Our customers measure ground shafts of 75 to 100 mm beside the machine, among oil, coolant and grit. We sell the smaller sizes and need an outside micrometer for this range, with a setting standard.

1. Range 75 to 100 mm, read to 0.01 mm without a lens. Any marks that show hundredths stand at least 0.7 mm apart.
2. Error at most 0.005 mm at 20 °C.
3. Every user presses the work with the same force, between 5 and 15 N.
4. The frame opens by at most 0.003 mm under 10 N.
5. The reading can be held while the tool is lifted off. Holding it shifts the gap by at most 0.003 mm.
6. It passes over a 100 mm shaft with a key standing 10 mm proud: at least 60 mm from the measuring axis to the frame, at the deepest point.
7. Our clip-on ball caps must fit both measuring ends: round, 6.35 mm across, with 4 mm of free length.
8. A warm hand on the frame or on the standard must not spoil the reading.
9. Five years at 200 measurements a day. The user resets the zero and takes up wear himself, with what is in the case.
10. Set to 75 mm, it goes with its accessories into our existing case pocket of 240 x 125 x 20 mm.
11. At most 550 g with accessories.
12. 4,000 a year, at a works cost of 70 euros or less, complete.

We turn, mill, grind, heat-treat and assemble in house. Regular suppliers do casting, forging, sintering, plastics, sheet metal, springs, plating, painting and electronics, and we buy catalogue parts.

The designer's answer:

**What the brief comes down to**

The largest force is 15 N along the measuring axis. At the bottom of the bow its lever is 85.5 mm, to the middle of a section 35 mm deep. Even a plain 6 mm web sees only 15 x 85.5 / (6 x 35² / 6), about 1 MPa. Strength decides nothing here; stiffness, warmth, wear and play do.

**Reading a hundredth inside a 20 mm pocket**

1. *Engraved scales.* A digital display is easier to read, but its sensor and electronics would take too much of 70 euros.
2. *A screw of 0.5 mm pitch with 50 marks.* A 1 mm pitch would save half the turning, but needs 100 marks. At 0.7 mm apart they need a thimble of 100 x 0.7 / π = 22 mm, too thick for the pocket. Fifty marks on a 13.2 mm edge stand 0.83 mm apart. The sleeve carries a line every half millimetre, with the halves on the other side of the long line.
3. *A screw that is always fully engaged.* The M7 x 0.5 screw is 42 mm long and its nut 14 mm. The 25 mm stroke needs 39 mm, and the rest is overrun. The plain spindle is 6.35 mm, to suit the caps, and just passes through the nut's thread.

**A bow that stays shut and stays cool**

4. *Forged C45 steel.* I expect the bow to open by 0.0025 mm under 10 N, to be tested. The same shape in aluminium, a third as stiff, would open by 0.0075 mm. Ductile iron, at about 170 against 210 GPa, would reach 0.0031 mm. Milling the bow from plate works, but 4,000 a year pays for forging dies, and the cost aim settles it.
5. *Rims and a sunk web.* Rims 10.5 mm thick surround a 6 mm web, and the arms thin to 8 mm at the axis. Four oval holes save about 14 g. The inside is 68 mm from the axis and the outside 103 mm.
6. *Plastic where the hand goes.* Each degree of warming lengthens 100 mm of steel by about 0.0012 mm. ABS plates cover the middle of the web on both sides, and the standard has an acetal grip.

**Faces and guides that meet grit**

7. *Carbide tips, 1 mm thick,* are brazed to the O1 anvil and spindle. Hardened steel faces are cheaper, but grit wears them faster. The anvil stands 4.5 mm out of the frame, enough for a cap.
8. *A hardened guide bush,* 13.5 mm long with a 6.38 mm bore, carries the spindle. The soft forging would wear.
9. *A nut that can be closed.* The barrel's tail has four slits and a cone. An adjusting nut moves 1.3 mm along it and closes it by 1.3 x 0.7 / 4 = 0.23 mm.

**Same force, held reading, resettable zero**

10. *A silent ratchet behind the thimble.* A clutch inside the thimble would need a second long, thin shell. A sprung plunger on saw teeth would give 6 to 9 N when greased, but washed dry by coolant it could pass 15 N. Here a coil spring grips the stem, and its end is caught in the knob. Closing unwinds the spring, so it loosens its own grip and slips; opening tightens it, and it drives. The 0.36 mm wire is coiled to 4.55 mm inside and sits on a 5 mm hub. Holding it open takes 206,000 x π x 0.36⁴ / 64 x (2 / 4.91 - 2 / 5.36) = 5.8 N·mm, and it can't slip at more than that. Over seven coils, greased steel with a friction of 0.08 still reaches 97% of it, so grease hardly matters.
11. *A lock that pinches.* A side screw would push the spindle across its 0.03 mm of play. Over the 46.5 mm from the nut to the bush's front end, that tilts a 6.35 mm face by up to 0.004 mm from edge to edge. Instead, a split clamp surrounds the spindle. The lock ring rolls a 1.5 mm roller up a 4 degree ramp on one jaw, and the ring's bore presses the other.
12. *Zero on the sleeve.* An adjustable anvil would put another thread into the force path. The sleeve turns on the barrel against a leaf spring of about 60 N. For a larger error, the thimble is reseated on its 1:5 taper.
13. *A standard with spherical ends.* Both ends lie on one 75 mm sphere, so a slight tilt does not change the length.

**Making 4,000 a year**

- Frame: forged with at least 5 degrees of draft and a flat parting, then milled, drilled, reamed and painted with the seats masked. Both seats lie on one axis.
- Anvil and spindle: turned, brazed while soft, induction-hardened, then ground together with their tips.
- Guide bush, split clamp and setting rod: O1, hardened and ground.
- Lock ring: O1, knurled, notched, hardened, ground in the bore and blackened.
- Ratchet knob: free-cutting steel, turned, knurled, drilled for the spring's end and blackened.
- Barrel: 42CrMo4; bores step down from one end, and the clamp's window is broached.
- Sleeve and thimble: free-cutting steel, turned, engraved and satin-chromed.
- Adjusting nut and ratchet stem: turned, slotted or cross-drilled, and blackened. The stem's hub is induction-hardened and ground, because the spring slips on it.
- Grip plates: one ABS moulding serves both sides. The rod grip is simple enough to turn, so it needs no mould.
- Springs: coiled wire for the ratchet, formed strip for the barrel. The spanner is cut from spring steel sheet.
- Bought: carbide blanks, roller, snap ring for a 10 mm shaft, ISO 7380 M2.5 x 3 screw.

**Putting it together**

1. Press the finished anvil, the barrel and the guide bush into the painted frame.
2. Drop the clamp into its window, lay the roller on the ramp and slide the lock ring over both.
3. Fit leaf spring, sleeve, snap ring and adjusting nut.
4. Oil the spindle, screw it in and take out the play. Lap both faces parallel, which also takes out the tilt that the two seats give them.
5. Seat the thimble and tighten the ratchet stem.
6. Grease the stem's hub, twist the spring onto it and fit the knob; secure the screw with thread locker.
7. Bond the grip plates, push the grip onto the rod and set the zero.

**Check against the brief**

1. Range and reading: met; 25 mm with the nut full at both ends, marks 0.83 mm apart against 0.7.
2. Error of 0.005 mm: not assured as drawn, and to be tested. It rests on the thread's lead, on hand lapping, on the rod's length within 0.002 mm and on the bush's play. That play can tilt the face by 0.004 mm, so with the rod it can exceed the whole error: the bush's bore must be honed to leave the spindle at most 0.01 mm of play, which tilts the face by 0.0014 mm.
3. Force: to be tested. With the screw oiled, at a friction of 0.1 to 0.16, each newton takes from 0.08 + 0.39 = 0.47 N·mm on the rod to 0.08 + 0.62 + 0.24 = 0.94 N·mm on a shaft, where the face rubs too. The spring's 5.6 to 5.8 N·mm then give 6 to 12 N, or 5 to 15 N with its coil 0.07 mm off size, which is all that is allowed. That leaves nothing for the sizes of wire and hub or for the drag of the closed nut; their share must be worked out and taken off the coil's allowance. The force is measured freshly greased and again after a long soak in coolant.
4. Frame opening: to be tested; estimate 0.0025 mm.
5. Shift when held: to be tested. The clamp's play lets the spindle turn about 1 degree, which is 0.0014 mm.
6. Reach: met, 68 mm against 60.
7. Caps: met; 6.35 mm across, 4.5 mm free at the anvil and 7 mm or more at the spindle, against 4.
8. Warm hand: to be tested.
9. Five years: to be tested. Zero and wear can be adjusted with the rod and spanner supplied.
10. Pocket: met; 214 x 111 x 15.6 mm at 75 mm, with rod and spanner inside that outline, in a pocket of 240 x 125 x 20.
11. Mass: met, 470 g of 550.
12. Cost: not costed; suppliers' prices and our own piece times must be added up against 70 euros before release. Forging, engraved scales, one grip mould and catalogue parts serve it.

Four weak spots remain. The steel within about 3 mm of each brazed joint stays soft, as does the spindle's cone; the soft nose stays outside the bush over the whole range. Bush and spindle have 0.03 mm of play as drawn, and their tolerances can add to it; this stays open until each bore is honed to its spindle. Nothing is sealed, so oil and close fits must keep grit out. Whether they do for five years is open: a wear run in gritty coolant must show it, or the bush needs a wiper. The barrel is only 0.5 mm thick under the leaf spring, but 30 N from each end of the leaf gives about 30 x 3.5 / 4 / (3.5 x 0.5² / 6) = 180 MPa, and 42CrMo4 yields at about 400 MPa even when annealed.

design.py (build123d, millimetres) builds the pieces and their assembly, and ends with product, the parts list, where each made piece names the folder of its shop programs. Its other words: bodies: what moves as one, the first standing still; joins: how the copies of a body hold; joints: a tree, each at 0 in the pose drawn; holds_by: the pair that keeps a setting, or hand, or load; loose: taken away before the rest moves; flexible: thin and springy; stops: copies that meet at the end of a range; order: each copy with the way it comes from, and how far; show: about six seconds of the product at work; stands: false if it is held, hung or bolted down; comes_out: pulls right out; beside: lies by the product; yearly: how many are made in a year; spec: the ratings, loads, sizes and flows of such a product; tolerances: datums, sizes and fits that matter, by piece.

FILE: design.py
from math import cos, degrees, pi, radians, sin, sqrt, tan

from build123d import *


# Outside micrometer, 75-100 mm. X is the spindle's axis, with 0 on the anvil's face.
# A turned piece starts at x = 0, its end toward the anvil; its profiles are lists of (x, radius).

# Measuring screw
ROD_L, STROKE, READING = 75, 25, 6
FACE_D, TIP_T = 6.35, 1
PILOT, PILOT_HOLE = (1.5, 0.8), (1.6, 1)  # diameter and length; it centres a carbide tip while that is brazed
SCREW_D, PITCH = 7, 0.5  # M7 x 0.5, hardened and ground
OVERRUN = 0.5  # travel below zero, and past the last turn of the thread
PRESS, BUSH_PRESS, SHANK_PRESS = 0.03, 0.02, 0.015  # barrel, bush and anvil are ground so much over their reamed seats
RUN, END_PLAY = 0.03, 0.1
EDGE, MOUTH = 0.3, 0.2  # chamfers outside and in bores

# Frame: each edge of the bow is a straight and two tangent arcs
INNER_X, INNER_Y, INNER_R, INNER_TURN = 109, -13.5, (54.5, 63.5), 105
OUTER_X, OUTER_Y, OUTER_R, OUTER_TURN = 125, -33, (70, 79), 96
KNEE_Y, NOSE_X = -21.5, -14.8
FRAME_T, WEB_T = 10.5, 6  # the bow opens less than 3 um under 10 N
END_T = 8  # both arms thin to this at the axis
DRAFT, FRAME_FILLET, CROWN_R = 5, 1, 3
RIM_W, RECESS_DRAFT, RECESS_FILLET = 3.2, 20, 1.5
FADE_FROM, FADE_TO = -52, -18  # the web rises to the face between these
HEAD_D, HEAD_X, HEAD_L, HEAD_BORE = 13, 107, 13.5, 10
BOSS_D, BOSS_X = 7.2, -4.5
FORGE_STOCK = 1  # on the faces that are machined
NOTCH_D = 14.6  # clears the lock ring
BOW_X = 54
OVALS = [(35.8, -73.7, 19, 7.6, 2.2, 35), (52.2, -56.7, 10.6, 4.4, 1.3, 60)]  # off the middle, y, length, width, end radius, slant

# Grip plates
PLATE_TOP, PLATE_BOTTOM = (21, -67.7, -71.5), (27.3, -93.3, -99.3)  # half width, y of the corners, y of the middle
PLATE_SIDE_R, PLATE_EDGE, PLATE_CROWN, PLATE_BEVEL, PLATE_UNDER = 45, 0.6, 0.6, 65, 38
PEG_X, PEG_Y, PEG_D, PEG_L, PEG_HOLE = 12, -85, 3.7, 2.5, 4

# Anvil, guide bush and barrel
ANVIL_L = -BOSS_X - TIP_T
SHANK_D, SHANK_L, SPOT_D = 4.5, 10, 5.6  # the seat runs through the nose, from a spot face on its back
BUSH_SEAT_L, BUSH_TAIL_D, GUIDE_D = 5, 7.8, FACE_D + RUN  # the tail carries the spindle up to the lock
SPIGOT_L, JOURNAL_D, BARREL_D, BARREL_L = 8, 11.2, 10.5, 55
SPIGOT_BORE, BARREL_BORE, NUT_L = 8, 7.2, 14
TAIL_D, TAIL_L, RELIEF_W, RELIEF_D = 10, 10, 1.1, 9.3  # M10 x 0.5
CONE_L, CONE_D = 4, (9.3, 8.6)
SLIT_W, SLIT_L = 0.5, 9
ADJUSTER_D, ADJUSTER_L, TAKE_UP = 12.1, 8.5, 1.3  # its travel closes the slit nut by 0.23
UNDERCUT, SPANNER_SLOT = (4.5, 2.5, 10.1), (1.8, 1.2)  # from, width, diameter; width and depth in the front face

# Lock: ring and clamp float. The roller presses one jaw and the ring's bore the other, so the spindle is pinched and not pushed aside
RING_D, RING_L, RING_BORE = 14, 4, 11.4
CLAMP_L, CLAMP_W, CLAMP_D, CLAMP_SLIT, WINDOW_R = 3, 7.6, RING_BORE - RUN, 1.3, 0.15  # its flats key it in a window through the barrel
KEY_PLAY = 0.07  # of the ground flats in the window; it is all the play that the locked spindle has
ROLLER_D, ROLLER_R, ROLLER_AT, NOTCH_R = 1.5, 5.25, 67, 0.8
RAMP_TURN, RAMP_PLAY, RAMP_RISE, LOCK_TURN = 45, 0.08, 0.25, 28  # a wedge of 4 degrees, finger-tight at LOCK_TURN; the rest is for scatter and wear

# Sleeve and its spring
SLEEVE_D, ZERO_X = 12.4, 3.5
SLEEVE_L = 31
CLIP_D, CLIP_W, CLIP_T, CLIP_GAP = 9.6, 1.3, 1, 2  # snap ring for a 10 mm shaft, right behind the sleeve
LINE_DEPTH, LINE_ANGLE = 0.12, 60
MM_LINE, FIVE_LINE, HALF_LINE = (5, 20), (5, 34), (-26, -8)  # degrees from the long line
SPANNER_D, SPANNER_X = 1.6, 2.5  # holes for the spanner's lug
LEAF_L, LEAF_W, LEAF_T, LEAF_FREE = 19, 3.2, 0.76, 9  # bowed so many degrees further when free, it presses with about 60 N
POCKET_X, POCKET_L, POCKET_W, POCKET_FLOOR = 27, 21.5, 3.5, 4.1

# Thimble and spindle
THIMBLE_D, THIMBLE_L, NOSE_D, BEVEL_L = 14.5, 47.5, 13.2, 3.6
KNURL_D, KNURL_X, THIMBLE_CHAMFER = 15.6, 24, 0.8
THIMBLE_KNURL, RING_KNURL, KNOB_KNURL = (40, 1.2, 0.18), (36, 1.2, 0.18), (26, 1.2, 0.18)  # grooves each way, pitch and depth of a cut knurl
KNURL_ROOT = 0.1  # width of a groove's floor
DIVISIONS, TICK_L, FIFTH_TICK_L = 50, 2.5, 3.5
THIMBLE_BORE, THIMBLE_DEPTH = 12.6, 40
SCREW_L, RUN_OUT = 42, (1.5, 6.2)  # width and diameter of the groove behind the screw
TAPER_D, TAPER, DRAW = 7.6, 1 / 5, 1  # the cone is the spindle's largest diameter, and ends so far inside the thimble, which draws on freely
STUD_D, STUD_PITCH, STUD_L, STUD_NECK = 4, 0.7, 7, (1.5, 3)  # M4

# Ratchet stop
NECK_D, NECK_L = 7.8, 5.8
KNOB_D, KNOB_L, KNOB_CHAMFER = 10, 9, 0.8
HUB_D, HUB_L, PIN_D, KNOB_BORE, HEAD_SEAT = 5, 3.5, 3.95, 4, (5, 0.7)
SPRING_WIRE, SPRING_COILS, SPRING_FREE = 0.36, 7, 4.55  # wound to the right; opened from its free bore onto the hub, it slips at up to 5.8 Nmm
SPRING_BORE, CATCH_D, CATCH_AT, CATCH_REACH = 6.2, 1, 3.3, 3.5  # a hole beside the knob's bore catches the spring's rear end, which reaches so far from the axis
CAP_D, CAP_PITCH, CAP_L = 2.5, 0.45, 3  # M2.5

# Setting rod
ROD_D, ROD_Y, GRIP_D, GRIP_L, GRIP_FILLET = 6.3, -35, 11, 47, 0.8
GRIP_BORE, GRIP_LAND, GRIP_CLEAR = 6.2, 6, 6.4  # a push fit on a short land in the middle, so that the grip leaves the rod its length

# Spanner: one hook for sleeve and adjusting nut, one for the ratchet stem
SPANNER_L, SPANNER_W, SPANNER_T = 44, 5, 0.91
HOOK_W, HOOK_FROM, HOOK_TURN, LUG_W, LUG_L = 3, 85, 110, 1.2, 0.9

# Places along the axis, and sizes that follow from others
AXIS_Z = KNURL_D / 2
GAP = ROD_L + READING
RING_X = HEAD_X + HEAD_L
BARREL_X = RING_X - SPIGOT_L
SLEEVE_X = RING_X + RING_L
THIMBLE_X = SLEEVE_X + ZERO_X + READING
STEM_X = THIMBLE_X + THIMBLE_L
KNOB_X = STEM_X + NECK_L + END_PLAY
SPINDLE_L = STEM_X - DRAW - GAP - TIP_T
SCREW_END = THIMBLE_X + THIMBLE_DEPTH - GAP - TIP_T
TAPER_X = SCREW_END + RUN_OUT[0]
SCREW_X = SCREW_END - SCREW_L
CLIP_X, TAIL_X, CONE_X = SPIGOT_L + RING_L + SLEEVE_L, BARREL_L - TAIL_L, BARREL_L - CONE_L
WINDOW_X, WINDOW_L, WINDOW_W = SPIGOT_L + RING_L / 2, CLAMP_L + 2 * END_PLAY, CLAMP_W + KEY_PLAY
ADJUSTER_X = TAIL_X + TAKE_UP
STEM_L = NECK_L + KNOB_L - HEAD_SEAT[1] + 2 * END_PLAY
SPRING_L = (SPRING_COILS + 1) * SPRING_WIRE
LEAF_RISE = sqrt(BARREL_D**2 - LEAF_W**2) / 2 - POCKET_FLOOR - LEAF_T
LEAF_R = LEAF_L**2 / (8 * LEAF_RISE)
LINE_HALF = LINE_DEPTH * tan(radians(LINE_ANGLE / 2))
ARM_R = FADE_FROM**2 / (FRAME_T - END_T)
BEVEL_SLOPE = (THIMBLE_D - NOSE_D) / 2 / BEVEL_L
LAND_X = (GRIP_L - GRIP_LAND) / 2
ROD_SAG = (ROD_L - sqrt(ROD_L**2 - (ROD_D - 2 * EDGE) ** 2)) / 2


def band(x0, x1, d, front=0, rear=0):
    """One diameter of a profile, with a chamfer at either end."""
    r = d / 2
    return ([(x0, r - front)] if front else []) + [(x0 + abs(front), r), (x1 - abs(rear), r)] + ([(x1, r - rear)] if rear else [])


def section(outside, inside=()):
    """The half section between an outer and an inner profile."""
    return Polygon(*(inside or [(outside[0][0], 0), (outside[-1][0], 0)]), *outside[::-1], align=None)


def polar(r, angle):
    return r * cos(radians(angle)), r * sin(radians(angle))


def tapped(end, d, pitch, screw_l):
    """The profile of a blind tapped hole that opens at x = end."""
    thread = end - screw_l - 1.5 * pitch
    floor, core = thread - 1.6 * pitch, (d - pitch) / 2
    return [(floor - 0.6 * core, 0), (floor, core), (thread, core), (thread, d / 2), (end, d / 2)]


def pilot_hole(end, way):
    """The profile of the hole for a tip's pilot, from its floor to its mouth at x = end."""
    r, floor = PILOT_HOLE[0] / 2, end - way * PILOT_HOLE[1]
    return [(floor, 0), (floor, r), (end - way * MOUTH, r), (end, r + MOUTH)]


def groove(x, width, d):
    """Takes a groove out of a half section."""
    with Locations((x, d / 2)):
        Rectangle(width, 1, align=Align.MIN, mode=Mode.SUBTRACT)


def cone_d(x):
    """Diameter of the barrel's cone at x of the adjusting nut."""
    return CONE_D[0] + (CONE_D[1] - CONE_D[0]) * (ADJUSTER_X + x - CONE_X) / CONE_L


ANVIL = band(0, SHANK_L, SHANK_D + SHANK_PRESS, EDGE) + band(SHANK_L, SHANK_L + ANVIL_L, FACE_D)
ANVIL_RELIEF, SPIGOT_RELIEF = (SHANK_L - 0.8, 0.8, SHANK_D - 0.4), (SPIGOT_L - 0.8, 0.8, HEAD_BORE - 0.3)  # from, width, diameter
CLIP_GROOVE, TAIL_RELIEF = (CLIP_X, CLIP_T + END_PLAY, CLIP_D), (TAIL_X, RELIEF_W, RELIEF_D)
BUSH = band(0, BUSH_SEAT_L, HEAD_BORE + BUSH_PRESS, 0.1, EDGE) + band(BUSH_SEAT_L, HEAD_L, BUSH_TAIL_D, 0, 0.1)
BARREL = (band(0, SPIGOT_L, HEAD_BORE + PRESS, EDGE) + band(SPIGOT_L, SPIGOT_L + RING_L, JOURNAL_D) + band(SPIGOT_L + RING_L, CLIP_X, BARREL_D - RUN)
          + band(CLIP_X, CONE_X, TAIL_D, 0, (TAIL_D - CONE_D[0]) / 2) + [(BARREL_L, CONE_D[1] / 2)])
SPIGOT_BORE_L = WINDOW_X - WINDOW_L / 2
BARREL_INSIDE = band(0, SPIGOT_BORE_L, SPIGOT_BORE) + band(SPIGOT_BORE_L, BARREL_L - NUT_L, BARREL_BORE) + band(BARREL_L - NUT_L, BARREL_L, SCREW_D)
ADJUSTER = band(0, ADJUSTER_L, ADJUSTER_D, 0.2, 0.2)
ADJUSTER_CONE = [(x, cone_d(x) / 2) for x in (UNDERCUT[0] + UNDERCUT[1], ADJUSTER_L)]
CLAMP, CLAMP_INSIDE = band(0, CLAMP_L, CLAMP_D, 0, MOUTH), band(0, CLAMP_L, GUIDE_D, 0, -EDGE)
RING, RING_INSIDE = band(0, RING_L - END_PLAY, RING_D, 0.4, 0.4), band(0, RING_L - END_PLAY, RING_BORE)
SLEEVE, SLEEVE_INSIDE = band(0, SLEEVE_L, SLEEVE_D, 0, 0.2), band(0, SLEEVE_L, BARREL_D, -0.15)
SPINDLE_CONE = [(TAPER_X, TAPER_D / 2), (SPINDLE_L, (TAPER_D - TAPER * (SPINDLE_L - TAPER_X)) / 2)]
SPINDLE = band(0, SCREW_X, FACE_D) + band(SCREW_X, SCREW_END, SCREW_D, (SCREW_D - FACE_D) / 2)[1:] + band(SCREW_END, TAPER_X, RUN_OUT[1]) + SPINDLE_CONE
SPINDLE_HOLE = tapped(SPINDLE_L, STUD_D, STUD_PITCH, STUD_L - DRAW)
THIMBLE = [(0, NOSE_D / 2)] + band(BEVEL_L, KNURL_X, THIMBLE_D) + band(KNURL_X, THIMBLE_L, KNURL_D, EDGE, THIMBLE_CHAMFER)
THIMBLE_TAPER = [(x, (TAPER_D - TAPER * (x - THIMBLE_DEPTH - RUN_OUT[0])) / 2) for x in (THIMBLE_DEPTH, THIMBLE_L)]
STEM = (band(-STUD_L, 0, STUD_D, 0.5) + band(0, NECK_L, NECK_D) + band(NECK_L, NECK_L + HUB_L, HUB_D, 0, EDGE) + band(NECK_L + HUB_L, STEM_L, PIN_D))
STEM_HOLE = tapped(STEM_L, CAP_D, CAP_PITCH, CAP_L)
KNOB = band(0, KNOB_L, KNOB_D, KNOB_CHAMFER, KNOB_CHAMFER)
KNOB_INSIDE = band(0, HUB_L, SPRING_BORE) + band(HUB_L, KNOB_L - HEAD_SEAT[1], KNOB_BORE) + band(KNOB_L - HEAD_SEAT[1], KNOB_L, HEAD_SEAT[0])
ROD = band(ROD_SAG, ROD_L - ROD_SAG, ROD_D, EDGE, EDGE)
SLEEVE_LINES = [(ZERO_X + k * PITCH, HALF_LINE if k % 2 else MM_LINE if k % 10 else FIVE_LINE) for k in range(round(STROKE / PITCH) + 1)]
LONG_LINE_L = ZERO_X + STROKE + 2
TICKS = [(360 * k / DIVISIONS, TICK_L if k % 5 else FIFTH_TICK_L) for k in range(DIVISIONS)]


def knurled(blank, d, x0, x1, starts, pitch, depth):
    """The blank with a diamond knurl from x0 to x1: staggered rows of teeth on a sunken band, trimmed to its chamfers."""
    root, trim = d / 2 - depth, Pos(0, 0, -0.01) * blank
    with BuildPart() as tooth:
        with BuildSketch(Plane.XY.offset(root - 0.08)):
            a, b = (pitch - KNURL_ROOT) / 2, (2 * pi * root / starts - KNURL_ROOT) / 2
            Polygon((a, 0), (0, b), (-a, 0), (0, -b), align=None)
        extrude(amount=depth + 0.05, taper=30)
    rows = [Pos(x0 + k * pitch / 2, 0, 0) * tooth.part & trim for k in range(1, int(2 * (x1 - x0) / pitch))]
    teeth = [Rot(X=360 / starts * (j + k / 2)) * row.solid() for k, row in enumerate(rows) if row for j in range(starts)]
    return (blank & extrude(Plane.YZ * RegularPolygon(root, starts, rotation=90), 2 * x1, both=True)) + teeth


def bow_outline():
    with BuildSketch() as bow:
        with BuildLine():
            ends = []
            for x, y, (small, large), turn in ((INNER_X, INNER_Y, INNER_R, INNER_TURN), (OUTER_X, OUTER_Y, OUTER_R, OUTER_TURN)):
                Line((x, -HEAD_D / 4), (x, y))
                first = JernArc((x, y), (0, -1), small, -turn)
                ends.append(JernArc(first @ 1, first % 1, large, turn - 180) @ 1)
            Polyline(ends[0], (ends[0].X, BOSS_D / 2 + 0.2), (NOSE_X, BOSS_D / 2 + 0.2), (ends[1].X, KNEE_Y), ends[1])
            Line((INNER_X, -HEAD_D / 4), (OUTER_X, -HEAD_D / 4))
        make_face()
    face = bow.face()
    return face if face.normal_at().Z > 0 else -face


def recess():
    """The hollow between the rims on the underside; its floor rises to the face toward both ends of the bow."""
    depth, top = (FRAME_T - WEB_T) / 2 - (FADE_TO - FADE_FROM) ** 2 / (2 * ARM_R), FRAME_T / 2 + 2
    with BuildPart() as hollow:
        with BuildSketch(Plane.XY.offset(-top)):
            add(bow_outline())
            offset(amount=2 * tan(radians(RECESS_DRAFT)) - RIM_W)
            split(bisect_by=Plane.XZ.offset(-FADE_TO - 3))
        extrude(amount=top, taper=RECESS_DRAFT)
        with BuildSketch(Plane.YZ):
            with BuildLine():
                floor = Line((2 * FADE_FROM - 10, -WEB_T / 2), (FADE_FROM, -WEB_T / 2))
                rise = JernArc(floor @ 1, (1, 0), (FADE_TO - FADE_FROM) ** 2 / (2 * depth), -10)
                Polyline(rise @ 1, ((rise @ 1).X, 1), ((floor @ 0).X, 1), floor @ 0)
            make_face()
        extrude(amount=2 * OUTER_X, both=True, mode=Mode.SUBTRACT)
        floors = hollow.faces().filter_by(lambda f: f.normal_at().Z > 0.9)
        fillet([e for e in floors.edges() if e.center().Y < FADE_TO and abs(e.center().Y - FADE_FROM) > 0.01], RECESS_FILLET)
    return hollow.part


def frame_forging():
    lean = tan(radians(DRAFT + 2))
    hollow, outline = recess(), bow_outline()
    with BuildPart() as forging:
        extrude(outline, FRAME_T / 2, taper=DRAFT)
        with BuildSketch(Plane.YZ):
            with BuildLine():
                fall = JernArc((FADE_FROM, FRAME_T / 2), (1, 0), ARM_R, -4)
                Polyline(fall @ 1, ((fall @ 1).X, FRAME_T), (FADE_FROM, FRAME_T), fall @ 0)
            make_face()
        extrude(amount=2 * OUTER_X, both=True, mode=Mode.SUBTRACT)
        fillet(forging.edges().filter_by(Axis.X).filter_by_position(Axis.Z, 1, FRAME_T).sort_by(Axis.Y)[-1], CROWN_R)
        faces = forging.faces().filter_by(lambda f: f.normal_at().Z > 0.9)
        fillet([e for e in faces.edges() if e.bounding_box().size.Y > 0.01], FRAME_FILLET)
        mirror(about=Plane.XY)
        with BuildSketch():
            for x0, x1, r in ((HEAD_X - FORGE_STOCK, RING_X + FORGE_STOCK, HEAD_D / 2), (BOSS_X - SHANK_L / 2, BOSS_X + FORGE_STOCK, BOSS_D / 2)):
                section([(x0, r), (x1, r)], [(x0 - r * lean, 0), (x1 + r * lean, 0)])
        revolve(axis=Axis.X)
        add([hollow, hollow.mirror(Plane.XY)], mode=Mode.SUBTRACT)
    return forging.part


def oval(length, width, end_r):
    """An oval of four arcs."""
    a, b = length / 2 - end_r, width / 2 - end_r
    drop = (a * a - b * b) / (2 * b)
    x, y = Vector(a, drop).normalized().X * end_r + a, Vector(a, drop).normalized().Y * end_r
    with BuildSketch() as hole:
        with BuildLine():
            for s in (1, -1):
                ThreePointArc((s * x, -s * y), (s * length / 2, 0), (s * x, s * y))
                ThreePointArc((s * x, s * y), (0, s * width / 2), (-s * x, s * y))
        make_face()
    return hole.face()


def oval_holes():
    return [Location((BOW_X + s * x, y), s * slant) * oval(length, width, r) for x, y, length, width, r, slant in OVALS for s in (1, -1)]


def make_frame():
    with BuildPart() as frame:
        add(frame_forging())
        for hole in oval_holes():
            extrude(hole, FRAME_T, both=True, mode=Mode.SUBTRACT)
        with Locations((BOW_X - PEG_X, PEG_Y), (BOW_X + PEG_X, PEG_Y)):
            Cylinder(PEG_HOLE / 2, FRAME_T, mode=Mode.SUBTRACT)
        with BuildSketch():  # both seats and their end faces lie on one axis
            section(band(2 * NOSE_X, NOSE_X, SPOT_D) + band(NOSE_X, BOSS_X, SHANK_D) + band(BOSS_X, HEAD_X, NOTCH_D) + band(HEAD_X, RING_X, HEAD_BORE, 0, -MOUTH)
                    + band(RING_X, OUTER_X + 1, NOTCH_D))
        revolve(axis=Axis.X, mode=Mode.SUBTRACT)
    return frame.part


def make_grip_plate():
    (x0, y0, top), (x1, y1, bottom) = PLATE_TOP, PLATE_BOTTOM
    depth = (FRAME_T - WEB_T) / 2
    with BuildPart() as plate:
        with BuildSketch() as outline:
            with BuildLine():
                ThreePointArc((-x1, y1), (0, bottom), (x1, y1))
                RadiusArc((x1, y1), (x0, y0), PLATE_SIDE_R)
                ThreePointArc((x0, y0), (0, top), (-x0, y0))
                RadiusArc((-x0, y0), (-x1, y1), PLATE_SIDE_R)
            make_face()
        extrude(amount=PLATE_EDGE, taper=2)
        extrude(plate.faces().sort_by(Axis.Z)[-1], PLATE_CROWN, taper=PLATE_BEVEL)
        extrude(-outline.face(), depth, taper=PLATE_UNDER)
        with BuildSketch(Plane.XY.offset(-depth)):
            with Locations((-PEG_X, PEG_Y), (PEG_X, PEG_Y)):
                Circle(PEG_D / 2)
        extrude(amount=-PEG_L)
    return plate.part


def make_anvil():
    with BuildPart() as anvil:
        with BuildSketch():
            section(ANVIL, [(0, 0)] + pilot_hole(SHANK_L + ANVIL_L, 1))
            groove(*ANVIL_RELIEF)
        revolve(axis=Axis.X)
    return anvil.part


def make_carbide_tip():
    with BuildPart() as tip:
        with BuildSketch():
            section(band(0, TIP_T, FACE_D, 0.1) + band(TIP_T, TIP_T + PILOT[1], PILOT[0]))
        revolve(axis=Axis.X)
    return tip.part


def make_guide_bush():
    with BuildPart() as bush:
        with BuildSketch():
            section(BUSH, band(0, HEAD_L, GUIDE_D, 0, -EDGE))
        revolve(axis=Axis.X)
    return bush.part


def leaf_pocket():
    return Pos(POCKET_X, 0) * SlotOverall(POCKET_L, POCKET_W, mode=Mode.PRIVATE).face()

def make_barrel():
    pocket = Plane((0, POCKET_FLOOR, 0), x_dir=(1, 0, 0), z_dir=(0, 1, 0)) * leaf_pocket()
    with BuildPart() as barrel:
        with BuildSketch():
            section(BARREL, BARREL_INSIDE)
            for sizes in (SPIGOT_RELIEF, CLIP_GROOVE, TAIL_RELIEF):
                groove(*sizes)
        revolve(axis=Axis.X)
        with BuildSketch():  # window for the split clamp
            with Locations((WINDOW_X, 0)):
                RectangleRounded(WINDOW_L, WINDOW_W, WINDOW_R)
        extrude(amount=JOURNAL_D, both=True, mode=Mode.SUBTRACT)
        with Locations(Location((BARREL_L, 0, 0)), Location((BARREL_L, 0, 0), (90, 0, 0))):  # four slits let the nut close
            Box(2 * SLIT_L, JOURNAL_D, SLIT_W, mode=Mode.SUBTRACT)
        extrude(pocket, 2, dir=(0, 1, 0), mode=Mode.SUBTRACT)
    return barrel.part

def make_adjusting_nut():
    with BuildPart() as nut:
        with BuildSketch():
            section(ADJUSTER, band(0, UNDERCUT[0], TAIL_D) + band(UNDERCUT[0], ADJUSTER_CONE[0][0], UNDERCUT[2]) + ADJUSTER_CONE)
        revolve(axis=Axis.X)
        Box(2 * SPANNER_SLOT[1], 2 * ADJUSTER_D, SPANNER_SLOT[0], mode=Mode.SUBTRACT)
    return nut.part


def ring_notch():
    """The roller's seat in the lock ring, seen along the axis."""
    inner, outer = RING_BORE / 2 - 2 * NOTCH_R, ROLLER_R + ROLLER_D / 2 - NOTCH_R
    return SlotCenterPoint(polar(inner, ROLLER_AT), polar(outer, ROLLER_AT), 2 * NOTCH_R, mode=Mode.PRIVATE).face()


def make_lock_ring():
    notch = Plane.YZ * ring_notch()
    with BuildPart() as ring:
        with BuildSketch():
            section(RING, RING_INSIDE)
        revolve(axis=Axis.X)
        extrude(notch, RING_L, dir=(1, 0, 0), mode=Mode.SUBTRACT)
    return knurled(ring.part, RING_D, 0, RING_L - END_PLAY, *RING_KNURL)


def ramp():
    """The roller's track in the clamp's upper jaw, seen along the axis."""
    with BuildLine(mode=Mode.PRIVATE) as path:
        ThreePointArc([polar(ROLLER_R - RAMP_PLAY + RAMP_RISE * k / 2, ROLLER_AT + RAMP_TURN * k / 2) for k in range(3)])
    return SlotArc(path.edge(), ROLLER_D, mode=Mode.PRIVATE).face()


def make_split_clamp():
    track = ramp()
    with BuildPart() as clamp:
        with BuildSketch():
            section(CLAMP, CLAMP_INSIDE)
        revolve(axis=Axis.X)
        Box(2 * CLAMP_L, CLAMP_W, 2 * CLAMP_D, mode=Mode.INTERSECT)
        with BuildSketch(Plane.YZ):  # one flat is slit, and the thin wall of the other is the jaws' spring
            add(track)
            with Locations((CLAMP_W / 2, 0)):
                Rectangle(CLAMP_W, CLAMP_SLIT)
        extrude(amount=CLAMP_L, dir=(1, 0, 0), mode=Mode.SUBTRACT)
    return clamp.part


def make_lock_roller():
    with BuildPart() as roller:
        Cylinder(ROLLER_D / 2, CLAMP_L, align=(Align.CENTER, Align.CENTER, Align.MIN))
        chamfer(roller.edges().filter_by(GeomType.CIRCLE), 0.15)
    return roller.part


def make_barrel_spring():
    with BuildPart() as leaf:
        with BuildSketch(Plane.XZ):
            with BuildLine():
                half = degrees(LEAF_L / 2 / LEAF_R)
                under, over = (CenterArc((0, LEAF_RISE - LEAF_R), r, 90 - half, 2 * half) for r in (LEAF_R, LEAF_R + LEAF_T))
                Line(under @ 0, over @ 0)
                Line(under @ 1, over @ 1)
            make_face()
        extrude(amount=LEAF_W / 2, both=True)
    return leaf.part


def vee(plane):
    """The section of an engraved line, on a plane whose origin lies in the surface and whose y points out of it."""
    return plane * Face(Wire.make_polygon([(0, -LINE_DEPTH), (2 * LINE_HALF, LINE_DEPTH), (-2 * LINE_HALF, LINE_DEPTH)]))


def make_sleeve():
    top = Vector(0, 0, SLEEVE_D / 2)
    with BuildPart() as sleeve:
        with BuildSketch():
            section(SLEEVE, SLEEVE_INSIDE)
        revolve(axis=Axis.X)
        extrude(vee(Plane.YZ.shift_origin(top)), LONG_LINE_L, dir=(1, 0, 0), mode=Mode.SUBTRACT)
        add([Solid.revolve(vee(Plane.XZ.shift_origin(top + (x, 0, 0))).rotate(Axis.X, -end), end - start, Axis.X) for x, (start, end) in SLEEVE_LINES], mode=Mode.SUBTRACT)
        with Locations((SPANNER_X, 0, -SLEEVE_D / 2)):
            Cylinder(SPANNER_D / 2, SLEEVE_D / 2, mode=Mode.SUBTRACT)
    return sleeve.part


def make_snap_ring():
    with BuildPart() as ring:
        with BuildSketch(Plane.YZ):
            Circle(CLIP_D / 2 + CLIP_W)
            Circle(CLIP_D / 2, mode=Mode.SUBTRACT)
            with Locations((CLIP_D / 2, 0)):
                Rectangle(CLIP_D, CLIP_GAP, mode=Mode.SUBTRACT)
        extrude(amount=CLIP_T)
    return ring.part


def make_spindle():
    with BuildPart() as spindle:
        with BuildSketch():
            section(SPINDLE, pilot_hole(0, -1)[::-1] + SPINDLE_HOLE)
        revolve(axis=Axis.X)
    return spindle.part


def make_thimble():
    tick = vee(Plane.YZ.shift_origin((0, 0, NOSE_D / 2)))
    with BuildPart() as thimble:
        with BuildSketch():
            section(THIMBLE, band(0, THIMBLE_DEPTH, THIMBLE_BORE) + THIMBLE_TAPER)
        revolve(axis=Axis.X)
        add([Solid.extrude(tick, Vector(1, 0, BEVEL_SLOPE) * length).rotate(Axis.X, angle) for angle, length in TICKS], mode=Mode.SUBTRACT)
    return knurled(thimble.part, KNURL_D, KNURL_X, THIMBLE_L, *THIMBLE_KNURL)


def make_ratchet_stem():
    with BuildPart() as stem:
        with BuildSketch():
            section(STEM, [(-STUD_L, 0)] + STEM_HOLE)
            groove(-STUD_NECK[0], *STUD_NECK)
        revolve(axis=Axis.X)
        with Locations((NECK_L / 2, 0, -NECK_D / 2)):  # for the spanner
            Cylinder(SPANNER_D / 2, 2 * SPANNER_X, mode=Mode.SUBTRACT)
    return stem.part


def make_ratchet_knob():
    with BuildPart() as knob:
        with BuildSketch():
            section(KNOB, KNOB_INSIDE)
        revolve(axis=Axis.X)
        with BuildSketch(Plane.YZ):  # catches the spring's end
            with Locations((0, CATCH_AT)):
                Circle(CATCH_D / 2)
        extrude(amount=HUB_L, mode=Mode.SUBTRACT)
    return knurled(knob.part, KNOB_D, 0, KNOB_L, *KNOB_KNURL)


def make_ratchet_spring():
    root = (HUB_D + SPRING_WIRE) / 2
    with BuildPart() as spring:  # its coils touch, and are drawn as a tube
        with BuildSketch():
            section(band(0, SPRING_L, HUB_D + 2 * SPRING_WIRE), band(0, SPRING_L, HUB_D))
        revolve(axis=Axis.X)
        with Locations((SPRING_L - SPRING_WIRE, 0, root)):
            Cylinder(SPRING_WIRE / 2, CATCH_REACH - root, align=(Align.CENTER, Align.CENTER, Align.MIN))
    return spring.part


def make_ratchet_screw():
    with BuildPart() as screw:  # ISO 7380 M2.5 x 3
        with BuildSketch(Plane.XZ):
            Polygon((0, -CAP_L), (0.95, -CAP_L), (CAP_D / 2, EDGE - CAP_L), (CAP_D / 2, 0), (2.35, 0), (2.35, 0.2), (2.15, 0.55), (0.95, 1.4), (0, 1.4), align=None)
        revolve(axis=Axis.Z)
        with BuildSketch(Plane.XY.offset(1.4)):
            RegularPolygon(0.75, 6, major_radius=False)
        extrude(amount=-1, mode=Mode.SUBTRACT)
    return screw.part


def make_setting_rod():
    with BuildPart() as rod:  # both ends lie on one sphere, lapped to its length within 0.002
        with BuildSketch():
            section([(0, ROD[0][1])] + ROD + [(ROD_L, ROD[0][1])])
            with Locations((ROD_L / 2, 0)):
                Circle(ROD_L / 2, mode=Mode.INTERSECT)
        revolve(axis=Axis.X)
    return rod.part


def make_rod_grip():
    with BuildPart() as grip:
        with BuildSketch() as wall:
            section(band(0, GRIP_L, GRIP_D), band(0, LAND_X, GRIP_CLEAR) + band(LAND_X, GRIP_L - LAND_X, GRIP_BORE) + band(GRIP_L - LAND_X, GRIP_L, GRIP_CLEAR))
            fillet(wall.vertices().group_by(Axis.Y)[-1], GRIP_FILLET)
        revolve(axis=Axis.X)
    return grip.part


def spanner_outline():
    with BuildSketch() as outline:
        Rectangle(SPANNER_L, SPANNER_W)
        for place, d in ((Location((SPANNER_L / 2, 0)), SLEEVE_D), (Location((-SPANNER_L / 2, 0), 180), NECK_D)):
            r = d / 2 + END_PLAY
            with BuildLine(mode=Mode.PRIVATE) as hook:
                CenterArc((0, 0), r + HOOK_W / 2, HOOK_FROM, HOOK_TURN)
            with Locations(place):
                Circle(r + 1, mode=Mode.SUBTRACT)
                SlotArc(hook.edge(), HOOK_W)
                with Locations((0, r)):
                    Rectangle(LUG_W, 2 * LUG_L)
    return outline.face()


def make_spanner():
    outline = spanner_outline()
    with BuildPart() as spanner:
        extrude(outline, SPANNER_T, dir=(0, 0, 1))
    return spanner.part


def on_axis(x, y=0, z=0):
    return [x, y, AXIS_Z + z]


def thread(male, d, pitch, x0, x1):
    return {"male": male, "d": d, "pitch": pitch, "from": [x0, 0, 0], "to": [x1, 0, 0]}


CLAMP_X = BARREL_X + WINDOW_X - CLAMP_L / 2
ROD_AT = Vector(BOW_X - ROD_L / 2, ROD_Y, GRIP_D / 2)
SPANNER_AT = Vector(BOW_X, PEG_Y, 0)

if __name__ == "__main__":
    tip, plate = make_carbide_tip(), make_grip_plate()
    assembly = Compound(children=[
        Location(on_axis(0)) * make_frame(),  # Frame-1
        Location(on_axis(BOW_X, 0, FRAME_T / 2)) * plate,  # Grip plate-1
        Location(on_axis(BOW_X, 0, -FRAME_T / 2), (0, 180, 0)) * plate,  # Grip plate-2
        Location(on_axis(BOSS_X - SHANK_L)) * make_anvil(),  # Anvil-1
        Location(on_axis(0), (0, 0, 180)) * tip,  # Carbide tip-1
        Location(on_axis(GAP)) * tip,  # Carbide tip-2
        Location(on_axis(HEAD_X)) * make_guide_bush(),  # Guide bush-1
        Location(on_axis(BARREL_X)) * make_barrel(),  # Barrel-1
        Location(on_axis(BARREL_X + ADJUSTER_X)) * make_adjusting_nut(),  # Adjusting nut-1
        Location(on_axis(CLAMP_X)) * make_split_clamp(),  # Split clamp-1
        Location(on_axis(CLAMP_X, *polar(ROLLER_R, ROLLER_AT)), (0, 90, 0)) * make_lock_roller(),  # Lock roller-1
        Location(on_axis(RING_X + END_PLAY / 2)) * make_lock_ring(),  # Lock ring-1
        Location(on_axis(BARREL_X + POCKET_X, POCKET_FLOOR), (-90, 0, 0)) * make_barrel_spring(),  # Barrel spring-1
        Location(on_axis(SLEEVE_X)) * make_sleeve(),  # Sleeve-1
        Location(on_axis(BARREL_X + CLIP_X + END_PLAY / 2)) * make_snap_ring(),  # Snap ring-1
        Location(on_axis(GAP + TIP_T)) * make_spindle(),  # Spindle-1
        Location(on_axis(THIMBLE_X)) * make_thimble(),  # Thimble-1
        Location(on_axis(STEM_X)) * make_ratchet_stem(),  # Ratchet stem-1
        Location(on_axis(KNOB_X + END_PLAY)) * make_ratchet_spring(),  # Ratchet spring-1
        Location(on_axis(KNOB_X)) * make_ratchet_knob(),  # Ratchet knob-1
        Location(on_axis(STEM_X + STEM_L), (0, 90, 0)) * make_ratchet_screw(),  # Ratchet screw-1
        Location(ROD_AT) * make_setting_rod(),  # Setting rod-1
        Location(ROD_AT + ((ROD_L - GRIP_L) / 2, 0, 0)) * make_rod_grip(),  # Rod grip-1
        Location(SPANNER_AT) * make_spanner(),  # Spanner-1
    ])

TURN = 360 / PITCH  # degrees of the thimble for each mm
SHUT, OUT = -(READING + OVERRUN) * TURN, (BARREL_X + BARREL_L - GAP - TIP_T - SCREW_X + OVERRUN) * TURN
TO_ANVIL = Vector(on_axis(0)) - ROD_AT
REAR, FRONT, NEAR, UP, DOWN = [1, 0, 0], [-1, 0, 0], [0, -1, 0], [0, 0, 1], [0, 0, -1]
product = {
    "name": "Outside micrometer 75-100 mm with setting rod",
    "yearly": 4000,
    "pieces": {
        "Frame": {"folder": "frame", "material": "steel C45", "finish": "#6c6b66 paint"},
        "Grip plate": {"folder": "grip_plate", "material": "ABS", "finish": "#2e3034 plastic"},
        "Anvil": {"folder": "anvil", "material": "tool steel O1", "finish": "polished steel"},
        "Carbide tip": {"bought": "tungsten carbide tip blank with pilot, to finish at 6.35", "material": "tungsten carbide", "finish": "steel", "grams": 0.5},
        "Guide bush": {"folder": "guide_bush", "material": "tool steel O1", "finish": "polished steel"},
        "Barrel": {"folder": "barrel", "material": "alloy steel 42CrMo4", "finish": "steel",
                   "threads": [thread(False, SCREW_D, PITCH, BARREL_L - NUT_L, BARREL_L), thread(True, TAIL_D, PITCH, TAIL_X + RELIEF_W, CONE_X)]},
        "Adjusting nut": {"folder": "adjusting_nut", "material": "free-cutting steel 11SMnPb30", "finish": "blackened steel",
                          "threads": [thread(False, TAIL_D, PITCH, 0, UNDERCUT[0])]},
        "Split clamp": {"folder": "split_clamp", "material": "tool steel O1", "finish": "steel"},
        "Lock roller": {"bought": "bearing roller 1.5 x 3, hardened to 60 HRC and ground", "material": "bearing steel 100Cr6", "finish": "steel", "grams": 0.04},
        "Lock ring": {"folder": "lock_ring", "material": "tool steel O1", "finish": "blackened steel"},
        "Barrel spring": {"folder": "barrel_spring", "material": "spring steel", "finish": "steel", "flexible": True},
        "Sleeve": {"folder": "sleeve", "material": "free-cutting steel 11SMnPb30", "finish": "satin chrome"},
        "Snap ring": {"bought": "snap ring SW10 for shafts", "material": "spring steel", "finish": "blackened steel", "grams": 0.3, "flexible": True},
        "Spindle": {"folder": "spindle", "material": "tool steel O1", "finish": "polished steel",
                    "threads": [thread(True, SCREW_D, PITCH, SCREW_X, SCREW_END), thread(False, STUD_D, STUD_PITCH, SPINDLE_HOLE[2][0], SPINDLE_L)]},
        "Thimble": {"folder": "thimble", "material": "free-cutting steel 11SMnPb30", "finish": "satin chrome"},
        "Ratchet stem": {"folder": "ratchet_stem", "material": "steel C45", "finish": "blackened steel",
                         "threads": [thread(True, STUD_D, STUD_PITCH, -STUD_L, -STUD_NECK[0]), thread(False, CAP_D, CAP_PITCH, STEM_HOLE[2][0], STEM_L)]},
        "Ratchet spring": {"folder": "ratchet_spring", "material": "spring steel", "finish": "steel", "flexible": True},
        "Ratchet knob": {"folder": "ratchet_knob", "material": "free-cutting steel 11SMnPb30", "finish": "blackened steel"},
        "Ratchet screw": {"bought": "ISO7380 M2.5x3"},
        "Setting rod": {"folder": "setting_rod", "material": "tool steel O1", "finish": "polished steel"},
        "Rod grip": {"folder": "rod_grip", "material": "acetal (POM)", "finish": "black plastic"},
        "Spanner": {"folder": "spanner", "material": "spring steel", "finish": "blackened steel"},
    },
    "tolerances": {  # the three press fits, the clamp's key and the roller's two seats
        "Frame": {"features": [{"at": [x, 0, 0], "size": "H6"} for x in (BOSS_X - SHANK_L / 2, HEAD_X + HEAD_L / 2)]},
        "Anvil": {"features": [{"at": [SHANK_L / 2, (SHANK_D + SHANK_PRESS) / 2, 0], "size": "js5"}]},
        "Guide bush": {"features": [{"at": [BUSH_SEAT_L / 2, (HEAD_BORE + BUSH_PRESS) / 2, 0], "size": "js5"}]},
        "Barrel": {"features": [{"at": [SPIGOT_L / 2, (HEAD_BORE + PRESS) / 2, 0], "size": "js5"}, *({"at": [WINDOW_X, s * WINDOW_W / 2, 0], "place": 0.01} for s in (1, -1))]},
        "Split clamp": {"features": [{"at": [CLAMP_L / 2, *polar(ROLLER_R - RAMP_PLAY + (RAMP_RISE - ROLLER_D) / 2, ROLLER_AT + RAMP_TURN / 2)], "position": 0.06},
                                     *({"at": [CLAMP_L / 2, s * CLAMP_W / 2, CLAMP_SLIT], "place": 0.005} for s in (1, -1))]},
        "Lock ring": {"features": [{"at": [RING_L / 2, *polar(ROLLER_R + ROLLER_D / 2, ROLLER_AT)], "position": 0.06}]},
    },
    "bodies": {
        "frame": ["Frame-1"],
        "spindle": ["Spindle-1", "Carbide tip-2", "Thimble-1", "Ratchet stem-1", "Ratchet screw-1"],  # the stem draws the thimble onto the taper
        "knob": ["Ratchet knob-1", "Ratchet spring-1"],  # the spring's end is caught in the knob
        "ring": ["Lock ring-1", "Lock roller-1"],  # the roller lies loose in the ring's notch
        "sleeve": ["Sleeve-1"],
        "rod": ["Setting rod-1", "Rod grip-1"],
        "spanner": ["Spanner-1"],
    },
    "joins": [
        ["Anvil-1", "Frame-1", "press"], ["Guide bush-1", "Frame-1", "press"], ["Barrel-1", "Frame-1", "press"],
        ["Carbide tip-1", "Anvil-1", "braze"], ["Carbide tip-2", "Spindle-1", "braze"],  # brazed to the soft steel, and ground with it after hardening
        ["Grip plate-1", "Frame-1", "glue"], ["Grip plate-2", "Frame-1", "glue"],
        ["Ratchet screw-1", "Ratchet stem-1", "glue"],  # thread locker
        ["Rod grip-1", "Setting rod-1", "press"],
    ],

    "joints": [
        {"name": "measure", "type": "screw", "on": "frame", "moves": "spindle", "at": on_axis(THIMBLE_X), "axis": REAR, "pitch": PITCH, "range": [SHUT, OUT], "comes_out": True},
        # the knob slips only when it closes; when it opens, the spring tightens on the stem and drives
        {"name": "ratchet", "type": "hinge", "on": "spindle", "moves": "knob", "at": on_axis(KNOB_X), "axis": FRONT, "holds_by": ["Ratchet spring-1", "Ratchet stem-1"]},
        {"name": "lock", "type": "hinge", "on": "frame", "moves": "ring", "at": on_axis(RING_X), "axis": REAR, "range": [0, RAMP_TURN], "holds_by": ["Lock roller-1", "Split clamp-1"]},
        {"name": "zero", "type": "hinge", "on": "frame", "moves": "sleeve", "at": on_axis(SLEEVE_X), "axis": REAR, "holds_by": ["Barrel spring-1", "Sleeve-1"]},
        # rod and spanner are not guided: the hand lays the rod between the faces, and picks the spanner up
        {"name": "standard", "type": "slide", "on": "frame", "moves": "rod", "at": ROD_AT, "axis": TO_ANVIL.normalized(), "range": [0, TO_ANVIL.length], "loose": True, "holds_by": "hand"},
        {"name": "take", "type": "slide", "on": "frame", "moves": "spanner", "at": SPANNER_AT, "axis": NEAR, "range": [0, 30], "loose": True, "holds_by": "hand"},
    ],
    "stops": [
        {"joint": "measure", "at": SHUT, "between": ["Thimble-1", "Barrel-1"]},
        {"joint": "lock", "at": 0, "between": ["Lock roller-1", "Split clamp-1"]},
        {"joint": "lock", "at": RAMP_TURN, "between": ["Lock roller-1", "Split clamp-1"]},  # the ramp's end, reached with the spindle out; with it in, the roller wedges at LOCK_TURN
    ],
    "order": [
        {"group": "anvil", "steps": [{"put": ["Anvil-1"]}, {"put": ["Carbide tip-1"], "from": REAR, "travel": 5}]},
        {"group": "spindle", "steps": [{"put": ["Spindle-1"]}, {"put": ["Carbide tip-2"], "from": FRONT, "travel": 5}]},
        {"put": ["Frame-1"]},
        {"put": ["@anvil"], "path": [[15, 0, 0], [0, 0, 20]]},
        {"put": ["Barrel-1"], "from": REAR, "travel": 20},
        {"put": ["Guide bush-1"], "path": [[-20, 0, 0], [0, 0, 20]]},
        {"put": ["Split clamp-1"], "from": UP, "travel": 15},
        {"put": ["Lock roller-1"], "from": [0, *polar(1, ROLLER_AT)], "travel": 10},
        {"put": ["Lock ring-1"], "from": REAR, "travel": 50},
        {"put": ["Barrel spring-1"], "from": [0, 1, 0], "travel": 10},
        {"put": ["Sleeve-1"], "from": REAR, "travel": 50},
        {"put": ["Snap ring-1"], "from": REAR, "travel": 15},
        {"put": ["Adjusting nut-1"], "from": REAR, "travel": 15},
        {"put": ["@spindle"], "from": REAR, "travel": 90},  # with instrument oil; both faces are then lapped parallel by hand
        {"put": ["Thimble-1"], "from": REAR, "travel": 50},
        {"put": ["Ratchet stem-1"], "from": REAR, "travel": 10},
        {"put": ["Ratchet spring-1"], "from": REAR, "travel": 12},  # twisted open onto the hub
        {"put": ["Ratchet knob-1"], "from": REAR, "travel": 12},  # hub, spring and pin carry light lithium grease
        {"put": ["Ratchet screw-1"], "from": REAR, "travel": 8},
        {"put": ["Grip plate-1"], "from": UP, "travel": 12},
        {"put": ["Grip plate-2"], "from": DOWN, "travel": 12},
        {"group": "standard", "steps": [{"put": ["Setting rod-1"]}, {"put": ["Rod grip-1"], "from": REAR, "travel": 65}]},
        {"put": ["@standard"], "from": UP, "travel": 20},
        {"put": ["Spanner-1"], "from": NEAR, "travel": 40},
    ],
    "show": [
        {"move": {"measure": (STROKE - READING) * TURN}, "seconds": 1.5},
        {"move": {"standard": TO_ANVIL.length}, "seconds": 1},
        {"move": {"measure": -READING * TURN}, "seconds": 2},
        {"move": {"ratchet": 360}, "seconds": 1},
        {"move": {"lock": LOCK_TURN}, "seconds": 0.5},
    ],
    "spec": {"size": [220, 111, 16], "grams": 470,
             "loads": [{"on": "Anvil-1", "newtons": 15, "way": FRONT, "at": on_axis(-TIP_T)}, {"on": "Spindle-1", "newtons": 15, "way": REAR, "at": on_axis(GAP + TIP_T)}]},
    "stands": False,  # held in the hand by its grip plates
    "beside": ["Setting rod-1", "Rod grip-1", "Spanner-1"],
}
